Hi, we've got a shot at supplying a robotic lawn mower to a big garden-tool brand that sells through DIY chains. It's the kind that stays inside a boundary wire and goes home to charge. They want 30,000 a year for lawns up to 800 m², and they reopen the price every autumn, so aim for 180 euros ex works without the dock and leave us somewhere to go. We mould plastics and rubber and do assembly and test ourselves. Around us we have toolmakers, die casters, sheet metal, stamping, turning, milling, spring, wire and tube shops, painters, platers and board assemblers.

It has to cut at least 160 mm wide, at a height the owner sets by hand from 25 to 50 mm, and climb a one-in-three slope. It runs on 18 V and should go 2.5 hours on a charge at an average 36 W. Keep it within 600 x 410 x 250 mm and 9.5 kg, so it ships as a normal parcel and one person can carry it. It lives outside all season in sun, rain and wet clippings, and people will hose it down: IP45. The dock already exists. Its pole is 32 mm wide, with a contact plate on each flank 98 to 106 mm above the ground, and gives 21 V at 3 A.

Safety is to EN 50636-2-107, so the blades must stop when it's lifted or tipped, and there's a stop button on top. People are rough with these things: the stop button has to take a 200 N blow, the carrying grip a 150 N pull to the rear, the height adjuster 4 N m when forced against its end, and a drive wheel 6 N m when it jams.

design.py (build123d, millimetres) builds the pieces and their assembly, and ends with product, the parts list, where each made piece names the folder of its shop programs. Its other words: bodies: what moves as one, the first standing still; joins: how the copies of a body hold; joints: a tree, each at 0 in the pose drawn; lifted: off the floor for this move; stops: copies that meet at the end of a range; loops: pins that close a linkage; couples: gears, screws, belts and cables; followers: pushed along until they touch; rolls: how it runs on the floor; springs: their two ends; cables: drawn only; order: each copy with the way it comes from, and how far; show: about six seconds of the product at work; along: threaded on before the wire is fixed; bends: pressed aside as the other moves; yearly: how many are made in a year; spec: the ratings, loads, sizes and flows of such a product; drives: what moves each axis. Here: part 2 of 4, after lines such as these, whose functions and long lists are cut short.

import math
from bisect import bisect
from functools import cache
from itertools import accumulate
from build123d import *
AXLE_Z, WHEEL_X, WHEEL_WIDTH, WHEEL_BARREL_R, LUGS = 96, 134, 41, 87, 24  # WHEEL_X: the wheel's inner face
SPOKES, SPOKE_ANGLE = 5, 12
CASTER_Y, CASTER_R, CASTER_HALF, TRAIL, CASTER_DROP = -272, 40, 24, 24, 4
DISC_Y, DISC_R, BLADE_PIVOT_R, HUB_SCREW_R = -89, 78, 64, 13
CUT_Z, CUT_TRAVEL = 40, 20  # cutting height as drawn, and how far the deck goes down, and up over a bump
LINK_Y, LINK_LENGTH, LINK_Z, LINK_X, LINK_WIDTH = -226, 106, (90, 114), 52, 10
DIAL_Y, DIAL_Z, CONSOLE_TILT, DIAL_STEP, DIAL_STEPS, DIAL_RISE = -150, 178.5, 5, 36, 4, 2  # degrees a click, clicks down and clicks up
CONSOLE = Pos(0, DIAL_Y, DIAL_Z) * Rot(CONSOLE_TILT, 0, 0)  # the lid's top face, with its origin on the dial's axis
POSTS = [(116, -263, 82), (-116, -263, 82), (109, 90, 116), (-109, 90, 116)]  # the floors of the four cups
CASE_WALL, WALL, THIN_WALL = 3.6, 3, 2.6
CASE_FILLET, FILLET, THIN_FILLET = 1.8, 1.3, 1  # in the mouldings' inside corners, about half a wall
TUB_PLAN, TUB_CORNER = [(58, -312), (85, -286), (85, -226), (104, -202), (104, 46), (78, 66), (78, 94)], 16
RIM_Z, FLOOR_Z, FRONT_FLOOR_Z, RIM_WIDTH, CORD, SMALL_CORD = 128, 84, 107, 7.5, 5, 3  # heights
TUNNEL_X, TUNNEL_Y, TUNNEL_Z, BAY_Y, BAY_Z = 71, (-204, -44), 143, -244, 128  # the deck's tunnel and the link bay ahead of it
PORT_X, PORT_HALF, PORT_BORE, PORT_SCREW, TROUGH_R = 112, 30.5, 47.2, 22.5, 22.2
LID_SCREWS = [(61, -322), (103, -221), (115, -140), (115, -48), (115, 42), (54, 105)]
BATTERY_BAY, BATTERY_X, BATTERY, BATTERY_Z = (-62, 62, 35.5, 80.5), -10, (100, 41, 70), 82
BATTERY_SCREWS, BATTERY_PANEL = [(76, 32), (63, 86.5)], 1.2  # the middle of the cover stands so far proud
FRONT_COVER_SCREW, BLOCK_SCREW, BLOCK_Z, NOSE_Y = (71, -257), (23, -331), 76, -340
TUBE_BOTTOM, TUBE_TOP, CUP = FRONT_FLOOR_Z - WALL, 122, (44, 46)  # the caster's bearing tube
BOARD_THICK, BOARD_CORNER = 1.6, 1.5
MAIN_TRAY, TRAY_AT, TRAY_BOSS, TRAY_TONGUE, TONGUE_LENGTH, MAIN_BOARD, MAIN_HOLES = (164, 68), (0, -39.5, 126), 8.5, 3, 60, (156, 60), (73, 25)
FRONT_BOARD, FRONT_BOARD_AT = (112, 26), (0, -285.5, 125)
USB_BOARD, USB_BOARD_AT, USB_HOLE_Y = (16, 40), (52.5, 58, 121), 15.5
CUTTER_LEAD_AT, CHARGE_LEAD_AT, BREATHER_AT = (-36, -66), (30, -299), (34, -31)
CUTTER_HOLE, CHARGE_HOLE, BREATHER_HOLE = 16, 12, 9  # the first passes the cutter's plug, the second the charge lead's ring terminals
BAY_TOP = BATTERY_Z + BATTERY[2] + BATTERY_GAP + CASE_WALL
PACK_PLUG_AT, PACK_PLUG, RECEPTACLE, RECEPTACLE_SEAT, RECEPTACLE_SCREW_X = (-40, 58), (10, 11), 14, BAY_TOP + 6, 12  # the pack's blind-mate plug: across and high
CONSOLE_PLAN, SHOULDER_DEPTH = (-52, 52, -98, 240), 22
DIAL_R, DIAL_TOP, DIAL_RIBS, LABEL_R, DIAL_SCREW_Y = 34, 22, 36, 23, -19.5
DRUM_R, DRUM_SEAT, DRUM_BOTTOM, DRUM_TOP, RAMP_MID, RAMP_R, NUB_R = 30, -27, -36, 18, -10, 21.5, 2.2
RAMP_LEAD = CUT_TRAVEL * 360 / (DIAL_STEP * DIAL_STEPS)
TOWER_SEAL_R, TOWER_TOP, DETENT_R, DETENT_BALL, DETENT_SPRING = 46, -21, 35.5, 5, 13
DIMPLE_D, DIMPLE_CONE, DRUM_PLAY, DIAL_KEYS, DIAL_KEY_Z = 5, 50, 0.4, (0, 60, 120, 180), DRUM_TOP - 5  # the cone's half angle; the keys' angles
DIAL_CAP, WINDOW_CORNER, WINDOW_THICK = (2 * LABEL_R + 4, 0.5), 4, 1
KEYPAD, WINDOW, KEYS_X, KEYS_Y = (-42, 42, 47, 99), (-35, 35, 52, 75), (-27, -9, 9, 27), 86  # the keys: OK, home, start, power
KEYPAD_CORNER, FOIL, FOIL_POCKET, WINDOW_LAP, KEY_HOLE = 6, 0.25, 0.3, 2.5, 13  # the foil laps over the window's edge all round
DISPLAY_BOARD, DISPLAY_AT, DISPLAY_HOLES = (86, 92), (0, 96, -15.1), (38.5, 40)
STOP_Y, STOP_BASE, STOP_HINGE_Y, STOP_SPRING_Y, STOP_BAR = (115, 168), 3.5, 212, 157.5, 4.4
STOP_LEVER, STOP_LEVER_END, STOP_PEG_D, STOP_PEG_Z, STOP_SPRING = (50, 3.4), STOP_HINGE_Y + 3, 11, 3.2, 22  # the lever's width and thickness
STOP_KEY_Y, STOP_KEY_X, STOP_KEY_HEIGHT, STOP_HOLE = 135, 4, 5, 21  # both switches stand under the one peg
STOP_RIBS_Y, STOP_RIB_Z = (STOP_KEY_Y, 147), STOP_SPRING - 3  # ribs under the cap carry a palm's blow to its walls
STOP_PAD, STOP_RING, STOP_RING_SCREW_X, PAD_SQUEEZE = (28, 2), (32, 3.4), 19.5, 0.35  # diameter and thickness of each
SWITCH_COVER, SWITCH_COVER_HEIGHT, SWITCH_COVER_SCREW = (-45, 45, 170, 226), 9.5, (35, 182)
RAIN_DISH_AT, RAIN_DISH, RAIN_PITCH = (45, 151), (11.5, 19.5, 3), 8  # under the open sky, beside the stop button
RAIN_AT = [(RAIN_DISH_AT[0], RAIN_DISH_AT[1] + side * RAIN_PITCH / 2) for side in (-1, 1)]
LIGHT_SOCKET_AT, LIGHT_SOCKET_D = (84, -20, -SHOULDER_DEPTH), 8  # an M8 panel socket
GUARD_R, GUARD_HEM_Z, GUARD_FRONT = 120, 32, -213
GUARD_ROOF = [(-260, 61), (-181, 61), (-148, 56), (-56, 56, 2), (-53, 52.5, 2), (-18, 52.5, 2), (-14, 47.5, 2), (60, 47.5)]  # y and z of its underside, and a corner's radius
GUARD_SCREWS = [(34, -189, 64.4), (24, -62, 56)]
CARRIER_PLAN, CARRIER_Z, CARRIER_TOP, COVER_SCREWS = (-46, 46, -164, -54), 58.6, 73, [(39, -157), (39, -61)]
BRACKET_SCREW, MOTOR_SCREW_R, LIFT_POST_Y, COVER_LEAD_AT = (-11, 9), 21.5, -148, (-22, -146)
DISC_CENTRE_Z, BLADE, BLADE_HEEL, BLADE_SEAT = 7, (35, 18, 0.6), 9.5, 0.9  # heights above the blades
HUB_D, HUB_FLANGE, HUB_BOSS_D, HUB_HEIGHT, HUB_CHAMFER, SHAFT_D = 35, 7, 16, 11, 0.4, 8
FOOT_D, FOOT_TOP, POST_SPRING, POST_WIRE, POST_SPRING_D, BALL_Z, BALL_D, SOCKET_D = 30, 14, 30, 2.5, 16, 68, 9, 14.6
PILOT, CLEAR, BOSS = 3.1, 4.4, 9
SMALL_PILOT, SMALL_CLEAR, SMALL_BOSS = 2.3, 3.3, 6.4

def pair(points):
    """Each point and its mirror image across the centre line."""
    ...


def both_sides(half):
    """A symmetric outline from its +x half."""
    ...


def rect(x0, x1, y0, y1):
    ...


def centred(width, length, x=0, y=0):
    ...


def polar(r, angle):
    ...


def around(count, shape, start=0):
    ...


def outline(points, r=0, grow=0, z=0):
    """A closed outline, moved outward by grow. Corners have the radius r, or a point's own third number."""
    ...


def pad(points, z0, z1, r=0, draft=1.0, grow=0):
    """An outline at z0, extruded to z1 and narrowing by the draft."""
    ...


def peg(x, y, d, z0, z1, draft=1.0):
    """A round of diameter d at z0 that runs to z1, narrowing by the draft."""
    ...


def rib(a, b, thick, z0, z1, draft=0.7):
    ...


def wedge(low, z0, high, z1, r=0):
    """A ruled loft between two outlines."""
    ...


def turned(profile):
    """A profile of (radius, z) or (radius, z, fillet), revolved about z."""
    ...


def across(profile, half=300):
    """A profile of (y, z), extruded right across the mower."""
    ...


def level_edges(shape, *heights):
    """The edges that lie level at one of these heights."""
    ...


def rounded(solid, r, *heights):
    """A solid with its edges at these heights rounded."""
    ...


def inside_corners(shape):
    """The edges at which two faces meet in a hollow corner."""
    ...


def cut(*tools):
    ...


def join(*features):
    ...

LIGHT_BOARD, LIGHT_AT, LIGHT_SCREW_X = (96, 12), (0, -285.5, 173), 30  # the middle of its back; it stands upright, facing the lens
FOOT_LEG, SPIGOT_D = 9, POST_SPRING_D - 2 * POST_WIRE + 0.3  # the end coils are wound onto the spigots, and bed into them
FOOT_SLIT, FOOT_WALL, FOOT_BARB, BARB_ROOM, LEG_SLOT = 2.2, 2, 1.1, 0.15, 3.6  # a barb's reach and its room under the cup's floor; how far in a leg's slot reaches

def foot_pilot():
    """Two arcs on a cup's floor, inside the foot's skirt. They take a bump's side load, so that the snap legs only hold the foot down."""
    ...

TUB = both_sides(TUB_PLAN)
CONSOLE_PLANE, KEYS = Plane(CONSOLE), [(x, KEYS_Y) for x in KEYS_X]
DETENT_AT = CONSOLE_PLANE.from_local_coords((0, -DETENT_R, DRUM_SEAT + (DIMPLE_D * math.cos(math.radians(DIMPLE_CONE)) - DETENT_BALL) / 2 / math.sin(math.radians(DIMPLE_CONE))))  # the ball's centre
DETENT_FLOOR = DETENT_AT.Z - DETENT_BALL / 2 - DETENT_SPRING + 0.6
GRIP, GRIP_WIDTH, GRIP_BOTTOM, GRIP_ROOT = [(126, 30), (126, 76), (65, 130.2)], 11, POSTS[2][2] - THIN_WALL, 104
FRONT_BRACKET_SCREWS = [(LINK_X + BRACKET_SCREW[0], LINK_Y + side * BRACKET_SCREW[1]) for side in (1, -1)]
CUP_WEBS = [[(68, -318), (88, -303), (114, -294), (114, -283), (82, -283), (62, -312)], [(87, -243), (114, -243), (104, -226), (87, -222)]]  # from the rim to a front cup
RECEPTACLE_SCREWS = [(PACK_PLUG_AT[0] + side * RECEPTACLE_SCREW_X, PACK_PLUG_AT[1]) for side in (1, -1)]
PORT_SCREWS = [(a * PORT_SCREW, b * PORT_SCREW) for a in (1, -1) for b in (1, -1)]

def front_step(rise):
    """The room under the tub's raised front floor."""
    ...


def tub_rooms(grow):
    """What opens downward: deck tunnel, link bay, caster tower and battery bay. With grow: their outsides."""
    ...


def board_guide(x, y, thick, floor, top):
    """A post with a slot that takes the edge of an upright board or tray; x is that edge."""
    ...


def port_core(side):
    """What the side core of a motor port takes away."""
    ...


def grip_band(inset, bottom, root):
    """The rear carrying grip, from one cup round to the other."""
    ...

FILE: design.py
def tub_blank():
    trough = lambda r, half: Pos(0, 0, AXLE_Z) * Rot(0, 90, 0) * peg(0, 0, 2 * r, -half, half, 0)
    tower = CONSOLE * turned([(0, -45), (54.5, -45), (51, TOWER_TOP), (TOWER_SEAL_R + 2.7, TOWER_TOP), (TOWER_SEAL_R + 2.3, TOWER_TOP - 3.5, THIN_FILLET), (TOWER_SEAL_R - 2.3, TOWER_TOP - 3.5, THIN_FILLET),
                              (TOWER_SEAL_R - 2.7, TOWER_TOP), (41.2, TOWER_TOP), (40.4, DRUM_SEAT, 0.8), (0, DRUM_SEAT)]) - pad(centred(300, 900), TUNNEL_Z + 1, 0, draft=0)
    under_tower = CONSOLE * turned([(0, -42), (50.5, -42), (48.6, DRUM_SEAT - 0.3, FILLET), (43.5, DRUM_SEAT - 0.3, FILLET), (42, DRUM_SEAT - WALL), (DRUM_R + 0.3, DRUM_SEAT - WALL),
                                    (DRUM_R + 0.5, DRUM_SEAT - 1), (DRUM_R + 2, DRUM_SEAT + 0.5), (0, DRUM_SEAT + 0.5)])  # the bore's chamfer clears the drum's fillet
    blind = [*((x, y, FLOOR_Z) for x, y in pair(BATTERY_SCREWS)), *((x, y, FRONT_FLOOR_Z) for x, y in pair([FRONT_COVER_SCREW])),
             *((x, y, BAY_Z) for x, y in pair(FRONT_BRACKET_SCREWS))]  # screws that come from below
    inside = [*tub_rooms(CASE_WALL), *(peg(x, y, BOSS, z + 1, z + 13) for x, y, z in blind),
              *(board_guide(side * (MAIN_TRAY[0] / 2 + 5), TRAY_AT[1] + TRAY_TONGUE / 2, TRAY_TONGUE, TRAY_AT[2] - TONGUE_LENGTH / 2, TRAY_AT[2] + 6) for side in (1, -1)),
              *(board_guide(side * FRONT_BOARD[0] / 2, FRONT_BOARD_AT[1] - 0.8, 1.6, FRONT_BOARD_AT[2] - FRONT_BOARD[1] / 2, FRONT_BOARD_AT[2] + 8) for side in (1, -1)),
              *(rib((side * (TUNNEL_X + 1), y), (side * 102.3, y), 2, FLOOR_Z + 22, FLOOR_Z + 1, -0.7) for side in (1, -1) for y in (-135, -95, -60))]
    room = pad(TUB, RIM_Z, FLOOR_Z + CASE_WALL, TUB_CORNER, 1.5, -CASE_WALL) - front_step(CASE_WALL) - tub_rooms(CASE_WALL)
    floor = [face for face in room.faces() if face.normal_at().Z < -0.5]
    room = room.fillet(CASE_FILLET, [edge for face in floor for edge in face.edges() if sum(edge in other.edges() for other in floor) == 1])
    room = room + pad(TUB, RIM_Z, RIM_Z - 1, TUB_CORNER, 45, 0.8 - CASE_WALL) + trough(TROUGH_R, 100) - inside  # the chamfer leads the lid's spigot in
    with BuildPart() as tub:
        add(pad(TUB, RIM_Z, FLOOR_Z, TUB_CORNER, 1.5))
        join(trough(TROUGH_R + WALL, 101))
        fillet(level_edges(inside_corners(tub.part), FLOOR_Z).filter_by(Axis.X), CASE_FILLET)
        join(*inside)
        cut(front_step(0))
        join(pad(TUB, RIM_Z, RIM_Z - 6.5, TUB_CORNER, 1.5, RIM_WIDTH), tower)
        fillet(level_edges(inside_corners(tub.part), RIM_Z - 6.5, TUNNEL_Z + CASE_WALL, BAY_Z + CASE_WALL), CASE_FILLET)
        join(*(pad(rect(side * 99.6, side * (PORT_X + 1), -PORT_HALF, PORT_HALF), RIM_Z, AXLE_Z - PORT_HALF, draft=0.6) for side in (1, -1)))
        join(grip_band(0, GRIP_BOTTOM, GRIP_ROOT))
        cut(rounded(grip_band(WALL, GRIP_BOTTOM + WALL, GRIP_ROOT + WALL), FILLET, GRIP_BOTTOM + WALL))
        for x, y, z in POSTS:  # the four cups, each on a web and ribs
            inner = math.copysign(TUB_PLAN[1][0] - 2 if y < 0 else TUB_PLAN[-1][0] - 2, x)
            join(pad(centred(*CUP, x, y), RIM_Z, z - THIN_WALL, 12), pad(rect(inner, x, y - 17, y + 12) if y < 0 else rect(inner, x, y - 21, y - 4), RIM_Z, RIM_Z - CASE_WALL),
                 *(rib((inner, y + step), (x, y + step), 2.6, RIM_Z - 1, max(z, FRONT_FLOOR_Z + 1)) for step in ((-9, 9) if y < 0 else (-9, -16))),
                 *(rib((x + a * 6.6, y + b * 9), (x + a * 6.6, y + b * 21.5), 1.6, z - 1, z - 7) for a in (1, -1) for b in (1, -1)))  # these guard the foot's barbs
        join(*(pad([(side * x, y) for x, y in web], RIM_Z, RIM_Z - WALL) for web in CUP_WEBS for side in (1, -1)))
        join(pad(rect(-31, 31, NOSE_Y, TUB_PLAN[0][1] - 6), RIM_Z, RIM_Z - WALL, 3), *(peg(x, y, 11, RIM_Z - 1, BLOCK_Z + THIN_WALL) for x, y in pair([BLOCK_SCREW])),
             *(peg(x, y, 10, RIM_Z, RIM_Z - 16) for x, y in pair(LID_SCREWS)))
        join(*(peg(x, y, SMALL_BOSS, RECEPTACLE_SEAT, BAY_TOP - 1, -1) for x, y in RECEPTACLE_SCREWS))
        cut(room, *(rounded(bay, FILLET, bay.bounding_box().max.Z) for bay in tub_rooms(0)), under_tower)
        join(peg(0, DETENT_AT.Y, 9, DETENT_AT.Z, DETENT_FLOOR - 2), *(peg(USB_BOARD_AT[0], USB_BOARD_AT[1] + side * USB_HOLE_Y, 5.8, USB_BOARD_AT[2] + 10, USB_BOARD_AT[2]) for side in (1, -1)))
        cut(rounded(pad(TUB, RIM_Z, RIM_Z - 3.5, TUB_CORNER, 2, CORD + 0.4) - pad(TUB, RIM_Z, RIM_Z - 3.5, TUB_CORNER, -2), THIN_FILLET, RIM_Z - 3.5))  # the seal's groove
        cut(*(rounded(pad(centred(*CUP, x, y), RIM_Z, z, 12, 1, -THIN_WALL), FILLET, z) for x, y, z in POSTS), *(peg(x, y, 6.4, RIM_Z, BLOCK_Z + 17) for x, y in pair([BLOCK_SCREW])))
        slots = (peg(0, 0, FOOT_D + 0.1, 1, -4, 0) - peg(0, 0, FOOT_D - 2 * LEG_SLOT, 1, -4, 0)) & pad(centred(FOOT_LEG + 0.6, 40), 1, -4, draft=0)
        cut(*(Pos(x, y, z) * slot for x, y, z in POSTS for slot in slots.solids()))
        join(*(Pos(cup) * arc for cup in POSTS for arc in foot_pilot()))
        cut(*(peg(x, y, PILOT, z, z + 11, 0) for x, y, z in blind), *(peg(x, y, PILOT, RIM_Z, RIM_Z - 14, 0) for x, y in pair(LID_SCREWS)),
            *(peg(x, y, PILOT, BLOCK_Z, BLOCK_Z + 14.5, 0) for x, y in pair([BLOCK_SCREW])),
            *(peg(USB_BOARD_AT[0], USB_BOARD_AT[1] + side * USB_HOLE_Y, SMALL_PILOT, USB_BOARD_AT[2], USB_BOARD_AT[2] + 8.5, 0) for side in (1, -1)))
        cut(peg(0, DETENT_AT.Y, DETENT_BALL + 0.2, DETENT_FLOOR, DETENT_AT.Z + 4, -0.5), peg(0, DETENT_AT.Y, 2.4, DETENT_FLOOR, DETENT_FLOOR - 3, 0))  # the detent's pocket and its drain
        cut(peg(*BREATHER_AT, BREATHER_HOLE, FLOOR_Z - 1, FLOOR_Z + 4, 0), peg(*CUTTER_LEAD_AT, CUTTER_HOLE, TUNNEL_Z - 1, TUNNEL_Z + 4, 0),
            peg(*CHARGE_LEAD_AT, CHARGE_HOLE, FRONT_FLOOR_Z - 1, FRONT_FLOOR_Z + 4, 0), pad(centred(9, 15, *USB_BOARD_AT[:2]), USB_BOARD_AT[2] + 4, USB_BOARD_AT[2] + 17, 2))
        cut(pad(centred(RECEPTACLE + 0.6, RECEPTACLE + 0.6, *PACK_PLUG_AT), BAY_TOP + 1, BAY_TOP - 5, 1, -1), *(peg(x, y, SMALL_PILOT, RECEPTACLE_SEAT, RECEPTACLE_SEAT - 8.3, 0) for x, y in RECEPTACLE_SCREWS))
    return tub.part


def make_tub():
    with BuildPart() as tub:
        add(tub_blank())
        cut(port_core(1), port_core(-1))
    return tub.part


def lid_body(inset):
    """The lid's outer shape, or with inset the room inside it, in the console's frame."""
    skirt = CONSOLE.inverse() * pad(TUB, RIM_Z - 4, 200, TUB_CORNER, 7, -2.4 - inset)
    deck = pad(centred(400, 900), -SHOULDER_DEPTH - inset, -120, draft=0) + pad(rect(*CONSOLE_PLAN), -inset, -30, 18, -40, -0.45 * inset)
    return (skirt & deck).solid()


def make_lid():
    """Built in the console's frame; it is drawn along the dial's axis, so the rim has seven degrees of draft."""
    level = CONSOLE.inverse()
    lug_r, board_top = DRUM_R + 3.2, DISPLAY_AT[2] + 1.6
    holes = [(x, DISPLAY_AT[1] + side * DISPLAY_HOLES[1]) for x in (DISPLAY_HOLES[0], -DISPLAY_HOLES[0]) for side in (1, -1)]
    blind, dish = pair([SWITCH_COVER_SCREW, (STOP_RING_SCREW_X, STOP_KEY_Y)]), centred(*RAIN_DISH[:2], *RAIN_DISH_AT)
    keepers = [(*(level * Pos(x, y, z)).position, half) for x, y, z, half in pair([(60, TRAY_AT[1] + 6, TRAY_AT[2] + MAIN_TRAY[1] / 2, 8), (50, FRONT_BOARD_AT[1] - 0.8, FRONT_BOARD_AT[2] + FRONT_BOARD[1] / 2, 4)])]
    inside = [peg(0, 0, 2 * lug_r, DRUM_SEAT + WALL + DRUM_PLAY, 0, -0.6), peg(0, 0, 2 * TOWER_SEAL_R + 2.4, TOWER_TOP, 0, -0.6) - peg(0, 0, 2 * TOWER_SEAL_R - 2.4, TOWER_TOP, 0, 0.6),
              *(Rot(0, 0, 270 + side * (180 - DIAL_STEP * steps)) * (pad(rect(DRUM_R + 1, TOWER_SEAL_R - 0.5, -side * 2.1, -side * 4.9), DRUM_SEAT + 4, 0, draft=-0.6) - pad(rect(39, 50, -9, 9), TOWER_TOP, DRUM_SEAT, draft=-2))
                for side, steps in ((1, DIAL_STEPS), (-1, DIAL_RISE))),  # the dial's two stops, webbed across to the seal's ring
              *(Rot(0, 0, angle) * pad(rect(41.4, TOWER_SEAL_R, -1, 1), TOWER_TOP, 0, draft=-0.6) for angle in (30, 150)),  # with the stops, these land on the tub's tower and set the drum's play
              *(peg(x, y, SMALL_BOSS, board_top, 0, -1) for x, y in holes), *(peg(x, y, SMALL_BOSS, -10, 0, -1) for x, y in blind),
              *(Pos(x, y, z) * (pad(centred(2, 2 * half), -2, 25, draft=-0.7) - Rot(-CONSOLE_TILT, 0, 0) * pad(centred(30, 30), 0.1, -10, draft=0)) for x, y, z, half in keepers)]
    room = lid_body(CASE_WALL)
    room = room.fillet(CASE_FILLET, level_edges(room, -SHOULDER_DEPTH - CASE_WALL) - inside_corners(room))
    room = rounded((room - inside).solid(), THIN_FILLET, -CASE_WALL)
    with BuildPart() as lid:
        add(lid_body(0))
        join(level * pad(TUB, RIM_Z, RIM_Z + WALL, TUB_CORNER, 7, RIM_WIDTH))
        fillet(inside_corners(lid.part), CASE_FILLET)
        join(*(level * peg(x, y, 11, RIM_Z, RIM_Z + WALL, 7) for x, y in pair(LID_SCREWS)))
        cut(level * rounded(pad(centred(400, 900), RIM_Z, RIM_Z - 5, draft=0) - pad(TUB, RIM_Z, RIM_Z - 5, TUB_CORNER, 7, -CASE_WALL - 0.2), THIN_FILLET, RIM_Z))  # leaves the spigot that enters the tub
        cut(room, *(level * peg(x, y, CLEAR, RIM_Z, RIM_Z + WALL, -7) for x, y in pair(LID_SCREWS)))
        join(pad(rect(-10, 10, STOP_Y[1] - 2.5, STOP_Y[1]), 0, STOP_BASE * (STOP_Y[1] - STOP_Y[0]) / (STOP_HINGE_Y - STOP_Y[0] + 2) - 0.4))  # backs the stop button under a blow, once its front has landed
        join(pad(dish, 0, RAIN_DISH[2], 5.5, 2) - pad(dish, 0, RAIN_DISH[2], 5.5, -2, -1.4))  # holds the rain across the two electrodes
        join(peg(0, 0, 86, 0, 0.8, 30), peg(0, STOP_SPRING_Y, 11.6, 0, 3), *(pad(centred(3, 11, x, STOP_HINGE_Y), 0, STOP_BASE + STOP_BAR / 2) for x in (-28, 28)))
        cut(peg(0, 0, 2 * (DRUM_R + FILLET + DRUM_PLAY), DRUM_SEAT + WALL, DRUM_SEAT + WALL + 2, 45))  # leads the drum in, and clears its fillet
        cut(peg(0, 0, 2 * DRUM_R + 0.6, DRUM_SEAT, 2, -0.6), peg(0, STOP_SPRING_Y, 8.4, 0, 3, -1),
            across([(STOP_HINGE_Y + side * (STOP_BAR / 2 + gap), z) for side, gap, z in ((-1, 0.1, STOP_BASE - STOP_BAR / 2), (1, 0.1, STOP_BASE - STOP_BAR / 2), (1, 0.3, 8), (-1, 0.3, 8))], 35))
        cut(*(Rot(0, 0, 270 - k * DIAL_STEP) * pad(rect(36, 41, -0.6, 0.6), 1, 0.2, draft=10) for k in range(DIAL_STEPS - DIAL_RISE, 2 * DIAL_STEPS + 1)))  # seven ticks, 50 down to 20 mm
        cut(pad(rect(*KEYPAD), -FOIL_POCKET, 0.5, KEYPAD_CORNER, -3, 0.15), pad(rect(*WINDOW), -FOIL_POCKET - WINDOW_THICK, 0, WINDOW_CORNER, -3, 0.1), pad(rect(*WINDOW), 0, -4, WINDOW_CORNER, 2, -2),
            *(peg(x, y, KEY_HOLE, 0, -4, 2) for x, y in KEYS), peg(0, STOP_KEY_Y, STOP_HOLE, 0, -4, 2))
        cut(*(peg(x, y, SMALL_PILOT, board_top, board_top + 8.5, 0) for x, y in holes), *(peg(x, y, SMALL_PILOT, 0, -8.3, 0) for x, y in blind),
            *(peg(x, y, 3.2, 1, -4, 0) for x, y in RAIN_AT), Pos(LIGHT_SOCKET_AT) * peg(0, 0, LIGHT_SOCKET_D + 0.2, 1, -4, 0))
    return lid.part


def make_front_cover():
    """Closes the underside round the caster. Its tube holds the stem's two bushes, and enters the tub's tower."""
    bottom, plan = FRONT_FLOOR_Z - 9, both_sides([(42, -298), (52, -318), (62, -322), (68, -300), (84, -282), (84, -214)])
    screws = pair([FRONT_COVER_SCREW])
    ribs = [*(rib((x, -299), (x, -213), 1.8, FRONT_FLOOR_Z, bottom, -0.7) for x in (-9, 9)), rib((-85, FRONT_COVER_SCREW[1]), (85, FRONT_COVER_SCREW[1]), 1.8, FRONT_FLOOR_Z, bottom, -0.7)]
    hollow = pad(plan, FRONT_FLOOR_Z, bottom + THIN_WALL, 4, 3, -2) - [peg(x, y, 10, FRONT_FLOOR_Z, bottom, -2) for x, y in screws] - peg(0, CASTER_Y, 26, FRONT_FLOOR_Z, bottom, -2) - ribs
    slot, *cells = hollow.solids().sort_by(SortBy.VOLUME)  # the slot behind the stem is too narrow for a fillet
    with BuildPart() as cover:
        add(pad(plan, FRONT_FLOOR_Z, bottom, 4, 3))
        cut(slot, *(rounded(cell, THIN_FILLET, bottom + THIN_WALL) for cell in cells))
        join(peg(0, CASTER_Y, 16.5, FRONT_FLOOR_Z, TUBE_TOP, 0.6))
        cut(peg(0, CASTER_Y, 21, TUBE_BOTTOM, bottom, -2), peg(0, CASTER_Y, 9.2, TUBE_BOTTOM, TUBE_TOP), *(peg(0, CASTER_Y, BUSH_SEAT, z, z + way * 6.8, 0) for z, way in ((TUBE_BOTTOM, 1), (TUBE_TOP, -1))),
            *(peg(x, y, CLEAR, bottom, FRONT_FLOOR_Z, -1) for x, y in screws),
            *(pad(rect(side * 40, side * 72, -237, -205), bottom - 1, FRONT_FLOOR_Z + 1, 4, 2) for side in (1, -1)), pad(rect(21, 39, -310, -290.5), bottom - 1, FRONT_FLOOR_Z + 1, 3, 2))
        cut(peg(0, CASTER_Y, 46, bottom, bottom + 0.7, 10), pad(centred(68, 19, 0, CASTER_Y - 4), bottom, bottom + 0.7, 4, 10))  # the shallow cross round the stem
    return cover.part


CONTACT_SCREW, CONTACT_X, CONTACT, CONTACT_Z = (9, -333), 15.5, (0.5, 8, 26), BLOCK_Z + 10  # thickness, width, height
CONTACT_REACH, CONTACT_HEEL, CONTACT_BEND, CONTACT_CORNER = CONTACT_X - CONTACT_SCREW[0], 4, 1, 1.5
CONTACT_FACE, WING, WING_ANGLE, WING_Z = 10, 8, 40, 8  # the flat between the two wings, which lead the pole in


def make_charging_block():
    """An open trough into which the dock's pole slides. Its back is scooped to clear the caster, and it drains at the front."""
    plan, top, floor = both_sides([(31, -349), (38, -303)]), RIM_Z - 8, BLOCK_Z + THIN_WALL
    body = lambda inset: pad(plan, BLOCK_Z + inset, top, 5, -1, -inset) - peg(0, CASTER_Y, 97 + 2 * inset, BLOCK_Z - 1, top + 1, 1)
    with BuildPart() as block:
        add(body(0))
        cut(rounded(body(THIN_WALL), FILLET, floor) - [peg(x, y, SMALL_BOSS, CONTACT_Z, BLOCK_Z, -1) for x, y in pair([CONTACT_SCREW])])
        cut(across([(-323, FRONT_FLOOR_Z - 11), (-290, FRONT_FLOOR_Z - 11), (-290, top + 1), (-324, top + 1)]), Plane.XZ * pad(both_sides([(18, CONTACT_Z - 2), (25, top + 1)]), 342, 355, draft=0))
        cut(*(Plane.XZ * pad([(side * 4, floor), (side * 15, floor), (side * 16, CONTACT_Z), (side * 3, CONTACT_Z)], 342, 355, draft=0) for side in (1, -1)))  # a drain each side, level with the floor
        cut(*(peg(x, y, CLEAR, BLOCK_Z, BLOCK_Z + 3, 0) for x, y in pair([BLOCK_SCREW])), *(peg(x, y, SMALL_PILOT, CONTACT_Z, BLOCK_Z + 1, 0) for x, y in pair([CONTACT_SCREW])))
        join(rib((0, -343), (0, -322), 1.6, CONTACT_Z + 3, BLOCK_Z + 1, -0.7))  # parts the two poles
        join(*(pad(centred(8, 1.8, x, y - CONTACT[1] / 2 - 1.05), CONTACT_Z + 2, BLOCK_Z + 1, draft=-0.7) for x, y in pair([CONTACT_SCREW])))  # a fence beside each contact's foot keeps it from turning
    return block.part


def make_charging_contact():
    """A bent strip, about its screw hole, with the foot's underside on z = 0. Its two wings are alike, so that one piece serves both sides."""
    thick, width, height = CONTACT
    x, r, half = CONTACT_REACH, CONTACT_BEND, CONTACT_FACE / 2
    (along, out), (cos, sin) = polar(WING, WING_ANGLE), polar(thick, WING_ANGLE)
    face = [(x, half, r + thick), (x + out, half + along), (x + out + cos, half + along - sin), (x + thick, half - thick * math.tan(math.radians(WING_ANGLE / 2)), r)]
    with BuildPart() as contact:
        add(Solid.extrude(Plane.XZ.offset(-width / 2) * Face(outline([(-CONTACT_HEEL, 0), (x + thick, 0, r + thick), (x + thick, height), (x, height), (x, thick, r), (-CONTACT_HEEL, thick)])), (0, -width, 0)))
        join(pad([*face, *((px, -py, *rest) for px, py, *rest in face[::-1])], WING_Z, height, draft=0))
        fillet([e for e in contact.edges() if abs(e.length - thick) < 1e-3 and (abs(e.center().Y) > half + along - 1 or e.center().X < 1 - CONTACT_HEEL)], CONTACT_CORNER)
        cut(peg(0, 0, 3.2, -1, 1, 0))
    return contact.part


def battery_seal_path(z=0):
    return outline(rect(*BATTERY_BAY), 6, 3, z)


def make_battery_cover():
    plan, under = both_sides([(58, 28.5), (84, 25), (98, 37), (98, 75), (70, 93)]), FLOOR_Z - 7
    bay, screws = rect(*BATTERY_BAY), pair(BATTERY_SCREWS)
    with BuildPart() as cover:
        add(pad(plan, FLOOR_Z, under, 4, 2))
        cut(pad(plan, FLOOR_Z, under + THIN_WALL, 4, 2, -2.2) - pad(bay, FLOOR_Z, under, 6, -1, 6.3) - [peg(x, y, BOSS, FLOOR_Z, under, -1) for x, y in screws])
        join(pad(bay, under, under - BATTERY_PANEL, 6, 25, 2.5))
        cut(pad(bay, FLOOR_Z, under - BATTERY_PANEL + THIN_WALL, 6, 2, -0.2) - [rib((x, BATTERY_BAY[2] - 1), (x, BATTERY_BAY[3] + 1), 2, BATTERY_Z, under - BATTERY_PANEL, -1) for x in (BATTERY_X - 35, BATTERY_X, BATTERY_X + 35)])
        fillet(level_edges(inside_corners(cover.part), under + THIN_WALL, under - BATTERY_PANEL + THIN_WALL), 0.8)
        cut(pad(bay, FLOOR_Z, FLOOR_Z - 2.1, 6, 2, 4.7) - pad(bay, FLOOR_Z, FLOOR_Z - 2.1, 6, -2, 1.3))  # the seal's groove
        for x, front, back in pair([(10.5, 50, 86), (32, 49, 86), (53, 47, 86), (74.5, 43, 82), (94, 40, 73)]):  # fins that comb the grass
            join(wedge(rect(x - 0.8, x + 0.8, front + 16, back - 3), under - 19, rect(x - 1.5, x + 1.5, front, back), under + 0.5))
        fillet(inside_corners(cover.part).filter_by(lambda edge: edge.bounding_box().max.Z < under + 0.1), THIN_FILLET)  # the fins' roots
        cut(*(peg(x, y, CLEAR, under, FLOOR_Z, -1) for x, y in screws))
    return cover.part


def make_board_tray():
    """Carries the main board; z points aft. Its two tongues slide down the tub's guides."""
    holes = [(a * MAIN_HOLES[0], b * MAIN_HOLES[1]) for a in (1, -1) for b in (1, -1)]
    with BuildPart() as tray:
        add(pad(centred(*MAIN_TRAY), 0, 12, 3, 0.6))
        join(pad(centred(MAIN_TRAY[0] + 10, TONGUE_LENGTH), 0, TRAY_TONGUE, draft=0.6))
        cut(pad(centred(*MAIN_TRAY), 12, 2, 3, 1, -2.1) - [peg(x, y, SMALL_BOSS, TRAY_BOSS, 0, -1) for x, y in holes])
        fillet(level_edges(inside_corners(tray.part), 2, TRAY_TONGUE), THIN_FILLET)
        cut(*(peg(x, y, SMALL_PILOT, 0, TRAY_BOSS, 0) for x, y in holes))
    return tray.part


def board(size, holes=(), pins=()):
    with BuildPart() as laminate:
        with BuildSketch():
            RectangleRounded(*size, BOARD_CORNER)
            for places, d in ((holes, 3.2), (pins, 1.7)):
                for place in places:
                    with Locations(place):
                        Circle(d / 2, mode=Mode.SUBTRACT)
        extrude(amount=BOARD_THICK)
    return laminate.part


MAIN_BOARD_HOLES = [(a * MAIN_HOLES[0], b * MAIN_HOLES[1]) for a in (1, -1) for b in (1, -1)]
DISPLAY_BOARD_HOLES = [(a * DISPLAY_HOLES[0], b * DISPLAY_HOLES[1]) for a in (1, -1) for b in (1, -1)]
USB_BOARD_HOLES = [(0, USB_HOLE_Y), (0, -USB_HOLE_Y)]


def make_main_board():
    """With the holes for the square pins of its two JST VH headers."""
    pins = [(MAIN_SOCKETS[name][0] + VH[0] * (k - (count - 1) / 2), MAIN_SOCKETS[name][1]) for name, count in (("cutter", 3), ("charge", 2)) for k in range(count)]
    return board(MAIN_BOARD, MAIN_BOARD_HOLES, pins)


def make_boundary_board():
    return board(FRONT_BOARD)


def make_display_board():
    return board(DISPLAY_BOARD, DISPLAY_BOARD_HOLES)


def make_usb_board():
    return board(USB_BOARD, USB_BOARD_HOLES)


def make_light_board():
    return board(LIGHT_BOARD)


# ---------------------------------------------------------------- console; each in the console's frame
def ramp_z(angle):
    """The height of the drum's ramp, which falls counter-clockwise from the pillar at the front."""
    return RAMP_MID - (angle - 90) * RAMP_LEAD / 360


def ramp_room(offset, far):
    """The room over or under the ramp, between the two faces of the pillar."""
    def section(angle):
        lean, near = (angle - 90) / 160 * 0.012, ramp_z(angle) + offset  # the draft of the pillar's faces
        return Rot(0, 0, angle) * Wire.make_polygon([(r, lean * abs(z - near), z) for r, z in ((12, near), (33, near), (33, far), (12, far))])
    return Solid.make_loft([section(90 + 10 * k) for k in range(-16, 17)])


def make_height_drum():
    bore, flange_top = 16, DRUM_SEAT + WALL
    with BuildPart() as drum:
        add(turned([(bore, DRUM_BOTTOM), (DRUM_R - 0.15, DRUM_BOTTOM), (DRUM_R, DRUM_SEAT, FILLET), (39.5, DRUM_SEAT), (39.4, flange_top), (DRUM_R, flange_top, FILLET), (DRUM_R - 0.45, DRUM_TOP, 0.5), (bore + 0.6, DRUM_TOP)]))
        cut(ramp_room(0, DRUM_TOP + 6) & peg(0, 0, 2 * DRUM_R - 5, DRUM_TOP + 1, DRUM_BOTTOM, 0.6), ramp_room(-THIN_WALL, DRUM_BOTTOM - 6) & peg(0, 0, 2 * DRUM_R - 5, DRUM_BOTTOM - 1, DRUM_TOP, 0.6))
        fillet(inside_corners(drum.part), THIN_FILLET)  # the ramp's root
        join(pad(rect(-2, 2, DRUM_R + 4, 39), flange_top, flange_top + 5))  # meets the lid's stops
        cut(peg(0, DIAL_SCREW_Y - 1.5, SMALL_PILOT, DRUM_TOP, DRUM_TOP - 9.5, 0),
            pad(both_sides([(4.3, -18.2), (7.2, -26.3), (2.5, -27.3)]), DRUM_BOTTOM, DRUM_TOP - THIN_WALL, draft=0.55) - peg(0, DIAL_SCREW_Y - 1.5, 5.8, DRUM_TOP - 11.5, DRUM_TOP, -0.6))
        cut(*(peg(*polar(DETENT_R, 270 + k * DIAL_STEP), DIMPLE_D, DRUM_SEAT, DRUM_SEAT + 1.5, DIMPLE_CONE) for k in range(-DIAL_RISE, DIAL_STEPS + 1)))  # seven dimples for the detent ball
        cut(*(Rot(0, 0, angle) * pad(rect(26, 31, -1.45, 1.45), DIAL_KEY_Z, DRUM_TOP + 1, draft=-1) for angle in DIAL_KEYS))
    return drum.part


def make_height_dial():
    pitch, hem = 360 / DIAL_RIBS, 1.3
    ribs = [polar(DIAL_R + rise, pitch * (k + part)) for k in range(DIAL_RIBS) for part, rise in ((0, -0.9), (0.12, 0.4), (0.76, 0.4), (0.88, -0.9))]
    with BuildPart() as dial:
        add(pad(ribs, hem, DIAL_TOP, draft=2))
        add(turned([(0, 0), (DIAL_R + 2, 0), (DIAL_R + 2, DIAL_TOP - 3.6), (DIAL_R - 2.6, DIAL_TOP), (0, DIAL_TOP)]), mode=Mode.INTERSECT)
        cut(rounded(peg(0, 0, 2 * DRUM_R + 0.3, hem, DIAL_TOP - 2.6, 1.2), THIN_FILLET, DIAL_TOP - 2.6) - peg(0, DIAL_SCREW_Y - 1.5, 10, DRUM_TOP, DIAL_TOP, -1))
        join(*(Rot(0, 0, angle) * pad(rect(26.5, DRUM_R + 0.4, -1.3, 1.3), DIAL_KEY_Z, DIAL_TOP - 2, draft=-1) for angle in DIAL_KEYS))  # keys that stand in the drum's notches and turn it
        cut(peg(0, 0, 2 * LABEL_R + 4.2, DIAL_TOP - 0.5, DIAL_TOP + 1, -10), peg(0, DIAL_SCREW_Y - 1.5, 6, DRUM_TOP + 1, DIAL_TOP, -2), peg(0, DIAL_SCREW_Y - 1.5, SMALL_CLEAR, DRUM_TOP - 1, DIAL_TOP, 0))
        cut(Rot(0, 0, 270 - DIAL_STEP * DIAL_STEPS) * pad([(26.5, -1.8), (30.5, 0), (26.5, 1.8)], DIAL_TOP, DIAL_TOP - 0.4, draft=10))  # the pointer
    return dial.part


def make_dial_cap():
    with BuildPart() as cap:
        add(peg(0, 0, DIAL_CAP[0], 0, DIAL_CAP[1], 0))
    return cap.part


STOP_TOP = Pos(0, STOP_Y[0], 33.5) * Rot(-5.5, 0, 0)


def stop_body(inset):
    """The stop button's cap: wide at the foot, narrow at the shoulder, with a top that widens aft."""
    def level(front, back, y0, y1, z, place=Location()):
        return place * outline(both_sides([(front - 1.2 * inset, y0 + inset), (back - inset, y1 - inset)]), max(2.5 - inset, 0.8), z=z)
    y0, y1 = STOP_Y
    return Solid.make_loft([level(41.5, 32.5, y0, y1, STOP_BASE), level(23, 30.5, y0 + 3.3, y1 - 1, 23), level(21, 29.5, 5.2, y1 - y0 - 1.8, -inset, STOP_TOP)], ruled=True)


def make_stop_button():
    y0, y1 = STOP_Y
    ribs = [rib(a, b, 1.5, STOP_RIB_Z, 40, -0.6) for a, b in [((0, y0), (0, STOP_SPRING_Y)), *(((-40, y), (40, y)) for y in STOP_RIBS_Y)]]
    hollow = stop_body(2.2) - ribs
    hollow = hollow.fillet(0.7, hollow.edges().filter_by(lambda edge: edge.bounding_box().min.Z > 25))  # where walls and ribs meet the cap's top
    with BuildPart() as button:
        add(stop_body(0))
        for k in range(-6, 7):  # ribs on the front face
            x = 5.4 * k
            top = 30.5 if abs(x) < 18 else STOP_BASE + (38 - abs(x)) * 1.05
            y = y0 + (top - STOP_BASE) * 0.17
            join(wedge(rect(x - 1.5, x + 1.5, y0 - 2, y0 + 1), STOP_BASE, rect(x - 1.1, x + 1.1, y - 1.6, y + 1), top))
        cut(hollow - peg(0, STOP_SPRING_Y, 11.6, STOP_RIB_Z, 40, -1))
        cut(STOP_TOP * pad(both_sides([(18, 8), (21, y1 - y0 - 5)]), 1, -0.4, 7, 20))  # the sunk field for the thumb
        join(peg(0, STOP_KEY_Y, STOP_PEG_D, STOP_PEG_Z, 30, -0.6))  # wherever the cap is pressed, this closes both switches at 1.6 of its 2.7 mm
        cut(peg(0, STOP_KEY_Y, STOP_PEG_D - 3.4, STOP_PEG_Z, 28.6, 0.6), peg(0, STOP_SPRING_Y, 8.5, STOP_RIB_Z, STOP_SPRING), peg(0, STOP_SPRING_Y, 6, STOP_SPRING, 26.4))
        join(pad(rect(-STOP_LEVER[0] / 2, STOP_LEVER[0] / 2, y1 - 1.5, STOP_LEVER_END), STOP_BASE, STOP_BASE + STOP_LEVER[1]))
        fillet(level_edges(inside_corners(button.part), STOP_BASE + STOP_LEVER[1]), FILLET)  # the lever's root
        join(Pos(0, STOP_HINGE_Y, STOP_BASE) * Rot(0, 90, 0) * peg(0, 0, STOP_BAR, -31, 31, 0))
    return button.part


def make_switch_cover():
    """Keeps the stop button's hinge bar in its saddles; the button's lever rises against its front wall, beside the screws."""
    plan, height, bar_top, half = rect(*SWITCH_COVER), SWITCH_COVER_HEIGHT, STOP_BASE + STOP_BAR / 2, STOP_LEVER[0] / 2 + 1
    screws = pair([SWITCH_COVER_SCREW])
    with BuildPart() as cover:
        add(pad(plan, 0, height, 8, 12))
        join(pad(rect(-3, 3, SWITCH_COVER[3] - 1.5, SWITCH_COVER[3]), 0, 2))  # an upright flat for the gate
        cut(rounded(pad(plan, 0, height - 2, 8, 12, -2) - [peg(x, y, 9.4, 0, height, -1) for x, y in screws], 0.8, height - 2) - [pad(centred(2, 11, x, STOP_HINGE_Y), bar_top + 0.1, height, draft=-1) for x in (-28, 28)])
        cut(pad(rect(-half, half, SWITCH_COVER[2] - 2, SWITCH_COVER[2] + 6), 0, STOP_BASE + STOP_LEVER[1], draft=2))
        cut(*(peg(x, y, 6, 2, height, -1) for x, y in screws), *(peg(x, y, SMALL_CLEAR, 0, 2, 0) for x, y in screws))
    return cover.part

def make_stop_pad():
    """A diaphragm with a thick rim. Its tubular plunger stops 0.3 short of both switches, and takes up the button's further travel."""
    rim, thick, hole, end = STOP_PAD[0] / 2, STOP_PAD[1], STOP_HOLE / 2, DISPLAY_AT[2] + BOARD_THICK + STOP_KEY_HEIGHT + 0.3
    with BuildPart() as diaphragm:
        add(turned([(0, 0), (STOP_KEY_X - 1.1, 0), (STOP_KEY_X - 0.9, end), (STOP_KEY_X + 0.9, end), (STOP_KEY_X + 1.1, 0), (rim, 0), (rim - 0.1, thick), (hole + 0.7, thick), (hole + 0.3, 0.8),
                    (6.5, 0.8), (6.2, STOP_PEG_Z - 0.8), (0, STOP_PEG_Z - 0.8)]))
    return diaphragm.part


def make_stop_ring():
    """Screwed down on the lid, it squeezes the stop pad's rim by a sixth."""
    (d, height), screws = STOP_RING, pair([(STOP_RING_SCREW_X, 0)])
    with BuildPart() as clamp:
        add(peg(0, 0, d, 0, height, 2))
        join(pad(centred(2 * STOP_RING_SCREW_X + 8, 9), 0, height, 4, 2))
        cut(peg(0, 0, STOP_PAD[0] + 0.6, 0, STOP_PAD[1] - PAD_SQUEEZE, 2), peg(0, 0, STOP_HOLE + 1, 0, height, 2), *(peg(x, y, SMALL_CLEAR, 0, height, 0) for x, y in screws))
    return clamp.part


def make_keypad():
    """Self-adhesive polyester foil. It seals the four key holes and the window's edge, and the switches' stems stand 0.2 under it."""
    with BuildPart() as keypad:
        add(pad(rect(*KEYPAD), 0, FOIL, KEYPAD_CORNER, 0))
        cut(pad(rect(*WINDOW), 0, FOIL, WINDOW_CORNER, 0, -WINDOW_LAP))
    return keypad.part


WINDOW_SIZE = (WINDOW[1] - WINDOW[0], WINDOW[3] - WINDOW[2])


def make_display_window():
    with BuildPart() as window:
        add(pad(centred(*WINDOW_SIZE), 0, WINDOW_THICK, WINDOW_CORNER, 0))
    return window.part


# ---------------------------------------------------------------- wheel drive; z points out along the axle
FLANGE_THICK, BEARING_AT, SEAL_AT, GEARBOX_SCREW_R = 4, 3, 11.5, 17.25  # from the port's face
GEARBOX, WHEEL_MOTOR, PIN_X, SHAFT_END_X = (42, 36), (36, 57), 138.5, 173
WEB_Z, WEB = 24, 4  # from the wheel's inner face
SEAT_PLAY = 0.03  # the bearing slides onto the gearmotor's shaft, which must take no pressing force, and retaining compound fills this gap
SHOULDER_X, SHAFT_RELIEF, SHAFT_THREAD = WHEEL_X + WEB_Z + WEB + 0.1, 0.08, 6  # the nut clamps its washer on the shaft's shoulder, and not on the plastic hub
COVER_R, COVER_LEG = 82.5, 14
ROLL_PIN, WHEEL_PIN, PIN_RING_R, CRUSH = (3, 14), 28, 14.2, 0.15


def make_motor_flange():
    """Carries the gearmotor, the wheel's bearing and its lip seal. The origin is on the port's face."""
    plan, nose = centred(2 * PORT_HALF - 1, 2 * PORT_HALF - 1), SEAL_AT + 7.5
    with BuildPart() as flange:
        add(pad(plan, 0, 10, 5))
        cut(pad(plan, 10, FLANGE_THICK, 5, 1, -2.6) - around(4, pad(rect(12, 30, -1.1, 1.1), 10, 0, draft=-1)))
        join(peg(0, 0, 28.2, 0, nose), turned([(GEARBOX[0] / 2 + 0.1, 0), (PORT_BORE / 2 - 0.1, 0), (PORT_BORE / 2 - 0.25, -7, 0.4), (GEARBOX[0] / 2 + 0.25, -7)]))
        fillet(inside_corners(flange.part).filter_by(lambda edge: edge.center().Z > 1), THIN_FILLET)
        cut(*around(4, peg(GEARBOX_SCREW_R, 0, 6.2, FLANGE_THICK, FLANGE_THICK + THIN_FILLET, -1), 45))  # flat seats for the sealing washers
        cut(turned([(0, 0), (11.3, 0), (11.05, 0.5), (11, BEARING_AT), (11, BEARING_AT + 7), (9.3, BEARING_AT + 7), (9.3, SEAL_AT), (11, SEAL_AT), (11, nose - 0.5), (11.4, nose), (0, nose)]))
        join(*around(8, peg(11 - CRUSH + 0.6, 0, 1.2, BEARING_AT + 7, BEARING_AT, 0.5)))  # crush ribs in the 22 mm seat of a 608 bearing; the gearbox's spigot keeps it in
        cut(turned([(24.3, 0), (27.1, 0), (27, 1.55), (24.4, 1.55)]))  # the O-ring's groove
        cut(*(peg(x, y, CLEAR, 0, FLANGE_THICK, 0) for x, y in PORT_SCREWS), *around(4, peg(GEARBOX_SCREW_R, 0, 3.4, 0, FLANGE_THICK, 0), 45))
    return flange.part


def make_drive_wheel():
    """About its inner face. Two staggered rows of lugs meet at the parting."""
    r, mid, hub_end = WHEEL_BARREL_R, WHEEL_WIDTH / 2, -1.5
    lug = lambda end: Solid.make_loft([Wire.make_polygon([(r - 1.5, -root, z), (tip, -1.2 + thin, z), (tip, 1.2 - thin, z), (r - 1.5, root, z)]) for z, root, tip, thin in ((mid, 2.6, AXLE_Z, 0), (end, 2.2, AXLE_Z - 0.8, 0.3))], ruled=True)
    with BuildPart() as wheel:
        add(turned([(SHAFT_D / 2, hub_end + 0.8), (SHAFT_D / 2 + 0.5, hub_end), (7.5, hub_end), (7.9, WEB_Z), (r - 3.4, WEB_Z), (r - 3.1, 0), (r - 0.3, 0), (r + 0.1, mid), (r - 0.3, WHEEL_WIDTH, 0.8), (COVER_R + 1, WHEEL_WIDTH),
                    (COVER_R + 0.8, WEB_Z + WEB, THIN_FILLET), (SHAFT_D / 2, WEB_Z + WEB)]))
        join(*around(2 * SPOKES, pad(rect(PIN_RING_R - 1.2, r - 2, -1.5, 1.5), WEB_Z + 1, 4, draft=0.7), 18), peg(0, 0, 94.6, WEB_Z + 1, 7, 0.7) - peg(0, 0, 88.6, WEB_Z + 1, 7, -0.7))
        join(peg(0, 0, 2 * PIN_RING_R, hub_end, WEB_Z + 1, -0.6) - peg(0, 0, 2 * PIN_RING_R - 5.2, hub_end, WEB_Z + 1, 0.6),  # shares the pin's load with the hub
             *around(4, pad(rect(6.5, PIN_RING_R - 1.5, -1.3, 1.3), WEB_Z + 1, 4, draft=0.7), 36))
        fillet(inside_corners(wheel.part).filter_by(lambda edge: edge.bounding_box().max.Z > WEB_Z - 0.1), FILLET)  # the roots of ribs, rings and rim
        join(*around(LUGS, lug(0.5), 180 / LUGS), *around(LUGS, lug(WHEEL_WIDTH - 1)))
        cut(pad(centred(WHEEL_PIN + 2, 3.05), PIN_X - WHEEL_X + 1.5, hub_end, draft=-0.6))  # takes the roll pin
        slot = (peg(0, 0, 2 * COVER_R + 0.4, WEB_Z - 1, WEB_Z + WEB + 1, 0) - peg(0, 0, 2 * COVER_R - 7, WEB_Z - 1, WEB_Z + WEB + 1, 0)) & pad(rect(0, 100, -COVER_LEG / 2 - 0.4, COVER_LEG / 2 + 0.4), 0, 40, draft=0)
        cut(*around(SPOKES, slot), *around(SPOKES, peg(0, 0, 2 * COVER_R + 2.5, WEB_Z, -1, -0.6) & pad(rect(COVER_R - 3, 100, -COVER_LEG / 2 - 0.6, COVER_LEG / 2 + 0.6), WEB_Z, -1, draft=-0.6)))  # windows and room for the cover's barbs
    return wheel.part


def make_wheel_cover():
    """About the wheel's outer face: a five-pointed star in a ring, over stepped pockets."""
    wall, seat, half = 2, WEB_Z + WEB - WHEEL_WIDTH, 180 / SPOKES

    def flank(r, width):
        x, y = polar(r, half)
        return x + width * math.sin(math.radians(half)), y - width * math.cos(math.radians(half))

    def pockets(grow):
        """Between two spokes: a wide step, and a deeper floor inside it. With grow: their backs."""
        upper, lower = ([flank(*rim), flank(*hub), *((x, -y) for x, y in (flank(*hub), flank(*rim))), (100, 0)] for hub, rim in (((21, 6.5), (80, 1.2)), ((29, 11.5), (80, 6.5))))
        step, floor = -4.5 - grow, -8.5 - grow
        wide = pad(upper, 5, step, 3, 14, grow) & peg(0, 0, 148 + 2 * grow, 5, -13, 14)
        if grow:
            wide = wide.fillet(1.5, (wide.edges() - level_edges(wide, 5, step)).sort_by(lambda edge: abs(edge.center().Y))[-2:])
        pocket = wide + (pad(lower, -4, floor, 2.5, 20, grow) & peg(0, 0, 141 + 2 * grow, -4, -13, 20))
        return around(SPOKES, pocket.fillet(THIN_FILLET, inside_corners(pocket) if grow else level_edges(pocket, step, floor) - inside_corners(pocket)), half)

    face = [(0, 4.6), (27, 4.6, 30), (70, -0.6), (73.5, 1.6, 1.5), (COVER_R - 0.3, 1.2, 1.5)]
    with BuildPart() as cover:
        add(turned([*face, (COVER_R, -3), (COVER_R, -12), (0, -12)]))
        cut(*pockets(0))
        cut(turned([(0, 2.6), (27, 2.6, 30), (70.5, -2.6, 1.5), (74, -0.6, 1.5), (COVER_R - wall - 0.1, -0.8, 1.2), (COVER_R - wall, -3), (COVER_R + 1, -3), (COVER_R + 1, -14), (0, -14)]) - pockets(wall))
        fillet(inside_corners(cover.part).filter_by(lambda edge: edge.length > 80), 0.8)  # round the pockets' backs
        strip = pad(rect(0, 100, -COVER_LEG / 2, COVER_LEG / 2), -3, -25, draft=4)  # steel shuts on steel beside the legs
        catch = seat - WEB
        leg = turned([(COVER_R - wall, -3), (COVER_R, -3), (COVER_R + 0.16, catch), (COVER_R + 0.85, catch), (COVER_R + 0.85, catch - 0.6), (COVER_R - 0.55, catch - 3.5), (COVER_R - wall + 0.3, catch - 3.5)])
        foot = turned([(COVER_R - wall, -3), (COVER_R, -3), (COVER_R - 0.2, seat), (COVER_R - wall + 0.2, seat)])
        join(*around(SPOKES, leg & strip), *around(SPOKES, foot & strip, half))
    return cover.part


# ---------------------------------------------------------------- caster
STEM_D, STEM_BEND, STEM_SIDE, STEM_CRANK_Z, STEM_END, STEM_TOP = 8, 10, 33, 87, -18.5, TUBE_TOP + 11
CASTER_HUB = 14
BUSH_SEAT, BUSH_PRESS, BUSH_PLAY, BUSH_LENGTH, BUSH_FLANGE, BUSH_LEAD = 10, 0.09, 0.3, 6.5, (15, 1), 0.3  # the stem must fall by its own weight; the flange's diameter and thickness
STEM_PATH = [(STEM_END, TRAIL, CASTER_R), (STEM_SIDE, TRAIL, CASTER_R), (STEM_SIDE, 4, STEM_CRANK_Z), (0, 0, STEM_CRANK_Z), (0, 0, STEM_TOP)]
STEM_PINS = [*(Pos(0, 0, z) * Rot(0, 90, 0) for z in (TUBE_BOTTOM - 4.1, TUBE_TOP + 2.5 + CASTER_DROP)), Pos(CASTER_HUB + 3.3, TRAIL, CASTER_R)]  # they carry the nose, stop the drop and locate the wheel


def make_caster_half():
    """Half of the crowned wheel, about its mid-plane."""
    with BuildPart() as half:
        add(turned([(4.25, 0), (7, 0), (7.2, CASTER_HUB - 3), (12.6, CASTER_HUB - 3), (15, CASTER_HALF - 3, 1), (CASTER_R - 5.6, CASTER_HALF - 3, 9), (CASTER_R - 3.2, 5, 30), (CASTER_R - 3, 0),
                    (CASTER_R, 0), (CASTER_R - 0.2, 5.2, 33), (CASTER_R - 2.9, CASTER_HALF, 12), (12.6, CASTER_HALF, 2), (10.2, CASTER_HUB), (4.1, CASTER_HUB)]))
    return half.part


def make_caster_bush():
    """Pressed into the front cover's tube as far as its flange, whose underside is at z = 0."""
    bore, outer, (flange, thick) = (STEM_D + BUSH_PLAY) / 2, (BUSH_SEAT + BUSH_PRESS) / 2, BUSH_FLANGE
    with BuildPart() as bush:
        add(peg(0, 0, flange, 0, thick))
        join(turned([(0, 0), (0, -BUSH_LENGTH), (outer - BUSH_LEAD, -BUSH_LENGTH), (outer, 2 * BUSH_LEAD - BUSH_LENGTH), (outer, 0)]))
        cut(peg(0, 0, 2 * bore, thick, -BUSH_LENGTH, -0.5))
        chamfer(level_edges(bush.part, thick).sort_by(SortBy.RADIUS)[0], BUSH_LEAD)
    return bush.part


def make_caster_stem():
    with BuildPart() as stem:
        with BuildLine() as path:
            FilletPolyline(*STEM_PATH, radius=STEM_BEND)
        with BuildSketch(Plane(STEM_PATH[0], z_dir=(1, 0, 0))):
            Circle(STEM_D / 2)
        sweep(path=path.line)
        cut(*(place * peg(0, 0, ROLL_PIN[0], -6, 6, 0) for place in STEM_PINS))
    return stem.part


# ---------------------------------------------------------------- cutting deck
COVER_TOP = CARRIER_TOP + WALL
MOTOR_Z, CUTTER_MOTOR = CARRIER_Z + 3.4, (52, 44)
DECK_LINK_Y = LINK_Y + LINK_LENGTH
DECK_BRACKET_SCREWS = [(LINK_X + BRACKET_SCREW[0], DECK_LINK_Y + side * BRACKET_SCREW[1]) for side in (1, -1)]
HUB_Z = CUT_Z + DISC_CENTRE_Z + WALL
NUB_OFFSET = NUB_R * math.hypot(1, RAMP_LEAD / (2 * math.pi * RAMP_R))
NUBS = [CONSOLE_PLANE.from_local_coords((0, RAMP_R, z)) for z in (RAMP_MID + NUB_OFFSET, RAMP_MID - THIN_WALL - NUB_OFFSET - 0.6)]  # the centres of the fork's nubs, over and under the ramp
LIFT_POST_TOP, LIFT_POST, FORK_HEIGHT, DECK_FLOAT = round(NUBS[0].Z) - 1, 8.4, 14, 20


def under_roof(rise):
    return across([(GUARD_ROOF[0][0], 0), *((y + rise / 3, z + rise, *r) for y, z, *r in GUARD_ROOF), (GUARD_ROOF[-1][0] + rise / 3, 0)])


def make_blade_guard():
    plan, front = [(-GUARD_R, -250, 0), (GUARD_R, -250, 0), (GUARD_R, DISC_Y + GUARD_R - 2), (-GUARD_R, DISC_Y + GUARD_R - 2)], GUARD_FRONT
    wall = lambda grow, z0, z1, draft=32: pad(plan, z0, z1, GUARD_R - 1, draft, grow)
    screws, hollow = pair(GUARD_SCREWS), wall(0, GUARD_HEM_Z, 66) & under_roof(0)
    eaves = hollow.edges().filter_by(lambda edge: edge.bounding_box().min.Z > GUARD_HEM_Z + 1 and edge.bounding_box().size.Y > 0.1)  # where the wall meets the roof
    with BuildPart() as guard:
        add(wall(3.1, GUARD_HEM_Z, 66) & under_roof(THIN_WALL))
        join(wall(7, GUARD_HEM_Z, GUARD_HEM_Z + 3, 15))
        fillet(level_edges(inside_corners(guard.part), GUARD_HEM_Z + 3), CASE_FILLET)
        join(*(peg(x, y, 16, z - 2, z + THIN_WALL, 3) for x, y, z in screws[:2]))
        gusset = wedge(rect(GUARD_R - 8, GUARD_R + 5, -1.1, 1.1), GUARD_HEM_Z + 2, rect(GUARD_R - 14, GUARD_R - 11, -0.7, 0.7), GUARD_HEM_Z + 20)
        join(*(Pos(0, y, 0) * Rot(0, 0, turn) * gusset for y in (-195, -160, -125, -92) for turn in (0, 180)))
        cut(hollow.fillet(FILLET, eaves))
        cut(pad([(-140, -270), (140, -270), (140, front), (60, front), (31, front + 11), (-31, front + 11), (-60, front), (-140, front)], 70, GUARD_HEM_Z - 1, draft=2))  # the open front, notched for the caster
        cut(peg(0, DISC_Y, 54, 50, 62, 2), *(peg(x, y, 11, z, 55, -2) for x, y, z in screws[:2]), *(peg(x, y, CLEAR, 50, 70, 0) for x, y, _ in screws))
    return guard.part


def carrier_seal_path(z=0):
    return outline(rect(*CARRIER_PLAN), 12, 1.7, z)


def make_motor_carrier():
    plan, lid_screws = rect(*CARRIER_PLAN), pair([*COVER_SCREWS, *DECK_BRACKET_SCREWS])
    ears, rear = pair(GUARD_SCREWS[:1]), pair(GUARD_SCREWS[1:])
    with BuildPart() as carrier:
        add(pad(plan, CARRIER_TOP, CARRIER_Z, 12))
        join(pad(plan, CARRIER_TOP, CARRIER_TOP - 4.5, 12, 1, 5.2))
        fillet(inside_corners(carrier.part), THIN_FILLET)
        for x, y, z in ears:  # outriggers for the guard
            join(rib((x, CARRIER_PLAN[2] - 1), (x, y), 4, CARRIER_TOP, z + THIN_WALL + 1), peg(x, y, BOSS, CARRIER_TOP, z + THIN_WALL), peg(x, y, BOSS, CARRIER_TOP, CARRIER_TOP + 7))
        cut(under_roof(THIN_WALL) & pad(rect(-60, 60, CARRIER_PLAN[2] - 3, -100), 50, 64, draft=0))
        cut(rounded(pad(plan, CARRIER_TOP, MOTOR_Z, 12, 1, -THIN_WALL), CASE_FILLET, MOTOR_Z) - (under_roof(2 * THIN_WALL) & pad(rect(-60, 60, -170, -100), 50, 68, draft=0))
            - [peg(x, y, 9.6, CARRIER_TOP, MOTOR_Z - 1, -1) for x, y in lid_screws] - [peg(x, y, 8, CARRIER_TOP - 1, MOTOR_Z - 1, -1) for x, y, _ in rear])
        cut(pad(plan, CARRIER_TOP, CARRIER_TOP - 2.1, 12, 2, 3.4) - pad(plan, CARRIER_TOP, CARRIER_TOP - 2.1, 12, -2))  # the seal's groove
        cut(*(peg(x, y, 7.7, CARRIER_TOP, CARRIER_TOP - 1.15) for x, y in lid_screws), Pos(0, DISC_Y, MOTOR_Z) * turned([(13.6, 0), (16.4, 0), (16.3, -1.55), (13.7, -1.55)]))  # O-rings round the screws and under the motor
        cut(peg(0, DISC_Y, 24.1, CARRIER_Z, MOTOR_Z, 0), *(Pos(0, DISC_Y, 0) * hole for hole in around(4, peg(MOTOR_SCREW_R, 0, 3.4, CARRIER_Z, MOTOR_Z, 0), 45)))
        cut(*(peg(x, y, PILOT, CARRIER_TOP, CARRIER_TOP - 10.6, 0.6) for x, y in lid_screws), *(peg(x, y, PILOT, z + THIN_WALL, z + 13.8, 0.6) for x, y, z in [*ears, *rear]))
    return carrier.part


def make_motor_cover():
    """Closes the carrier; its post stands up into the height drum, and hangs in the lift fork by a screw and washer."""
    top, post, shoulder = MOTOR_Z + CUTTER_MOTOR[1] + 6, centred(LIFT_POST, LIFT_POST, 0, LIFT_POST_Y), LIFT_POST_TOP - FORK_HEIGHT - DECK_FLOAT
    duct_top = COVER_TOP + 12
    dome = lambda inset: Pos(0, DISC_Y, 0) * turned([(0, CARRIER_TOP), (31 - inset, CARRIER_TOP), (30 - inset, top - inset, 5 - inset), (0, top - inset)])
    duct = lambda inset: pad(rect(-11, 11, LIFT_POST_Y + 1, DISC_Y), CARRIER_TOP, duct_top - inset, 4, 2, -inset)  # its hollow opens into the post's
    with BuildPart() as cover:
        add(pad(rect(*CARRIER_PLAN), CARRIER_TOP, COVER_TOP, 12, 2, 5.2))
        join(dome(0), duct(0), pad(post, LIFT_POST_TOP, shoulder - 1, 1.5, -0.6), pad(post, shoulder, COVER_TOP - 1, 1.5, -1.5, 1.8))
        fillet(inside_corners(cover.part).filter_by(lambda edge: edge.center().Z < duct_top + 1), FILLET)
        cut(dome(THIN_WALL), rounded(duct(THIN_WALL), THIN_FILLET, duct_top - THIN_WALL), pad(post, shoulder - 3, CARRIER_TOP, 1.5, -1.5, -0.5), peg(0, LIFT_POST_Y, 4, LIFT_POST_TOP - 14.5, shoulder - 4, -1),
            peg(0, LIFT_POST_Y, PILOT, LIFT_POST_TOP, LIFT_POST_TOP - 12.6, 0))
        cut(*(peg(x, y, CLEAR, CARRIER_TOP, COVER_TOP, 0) for x, y in pair([*COVER_SCREWS, *DECK_BRACKET_SCREWS])), peg(*COVER_LEAD_AT, CUTTER_HOLE, CARRIER_TOP, COVER_TOP, 0))
    return cover.part
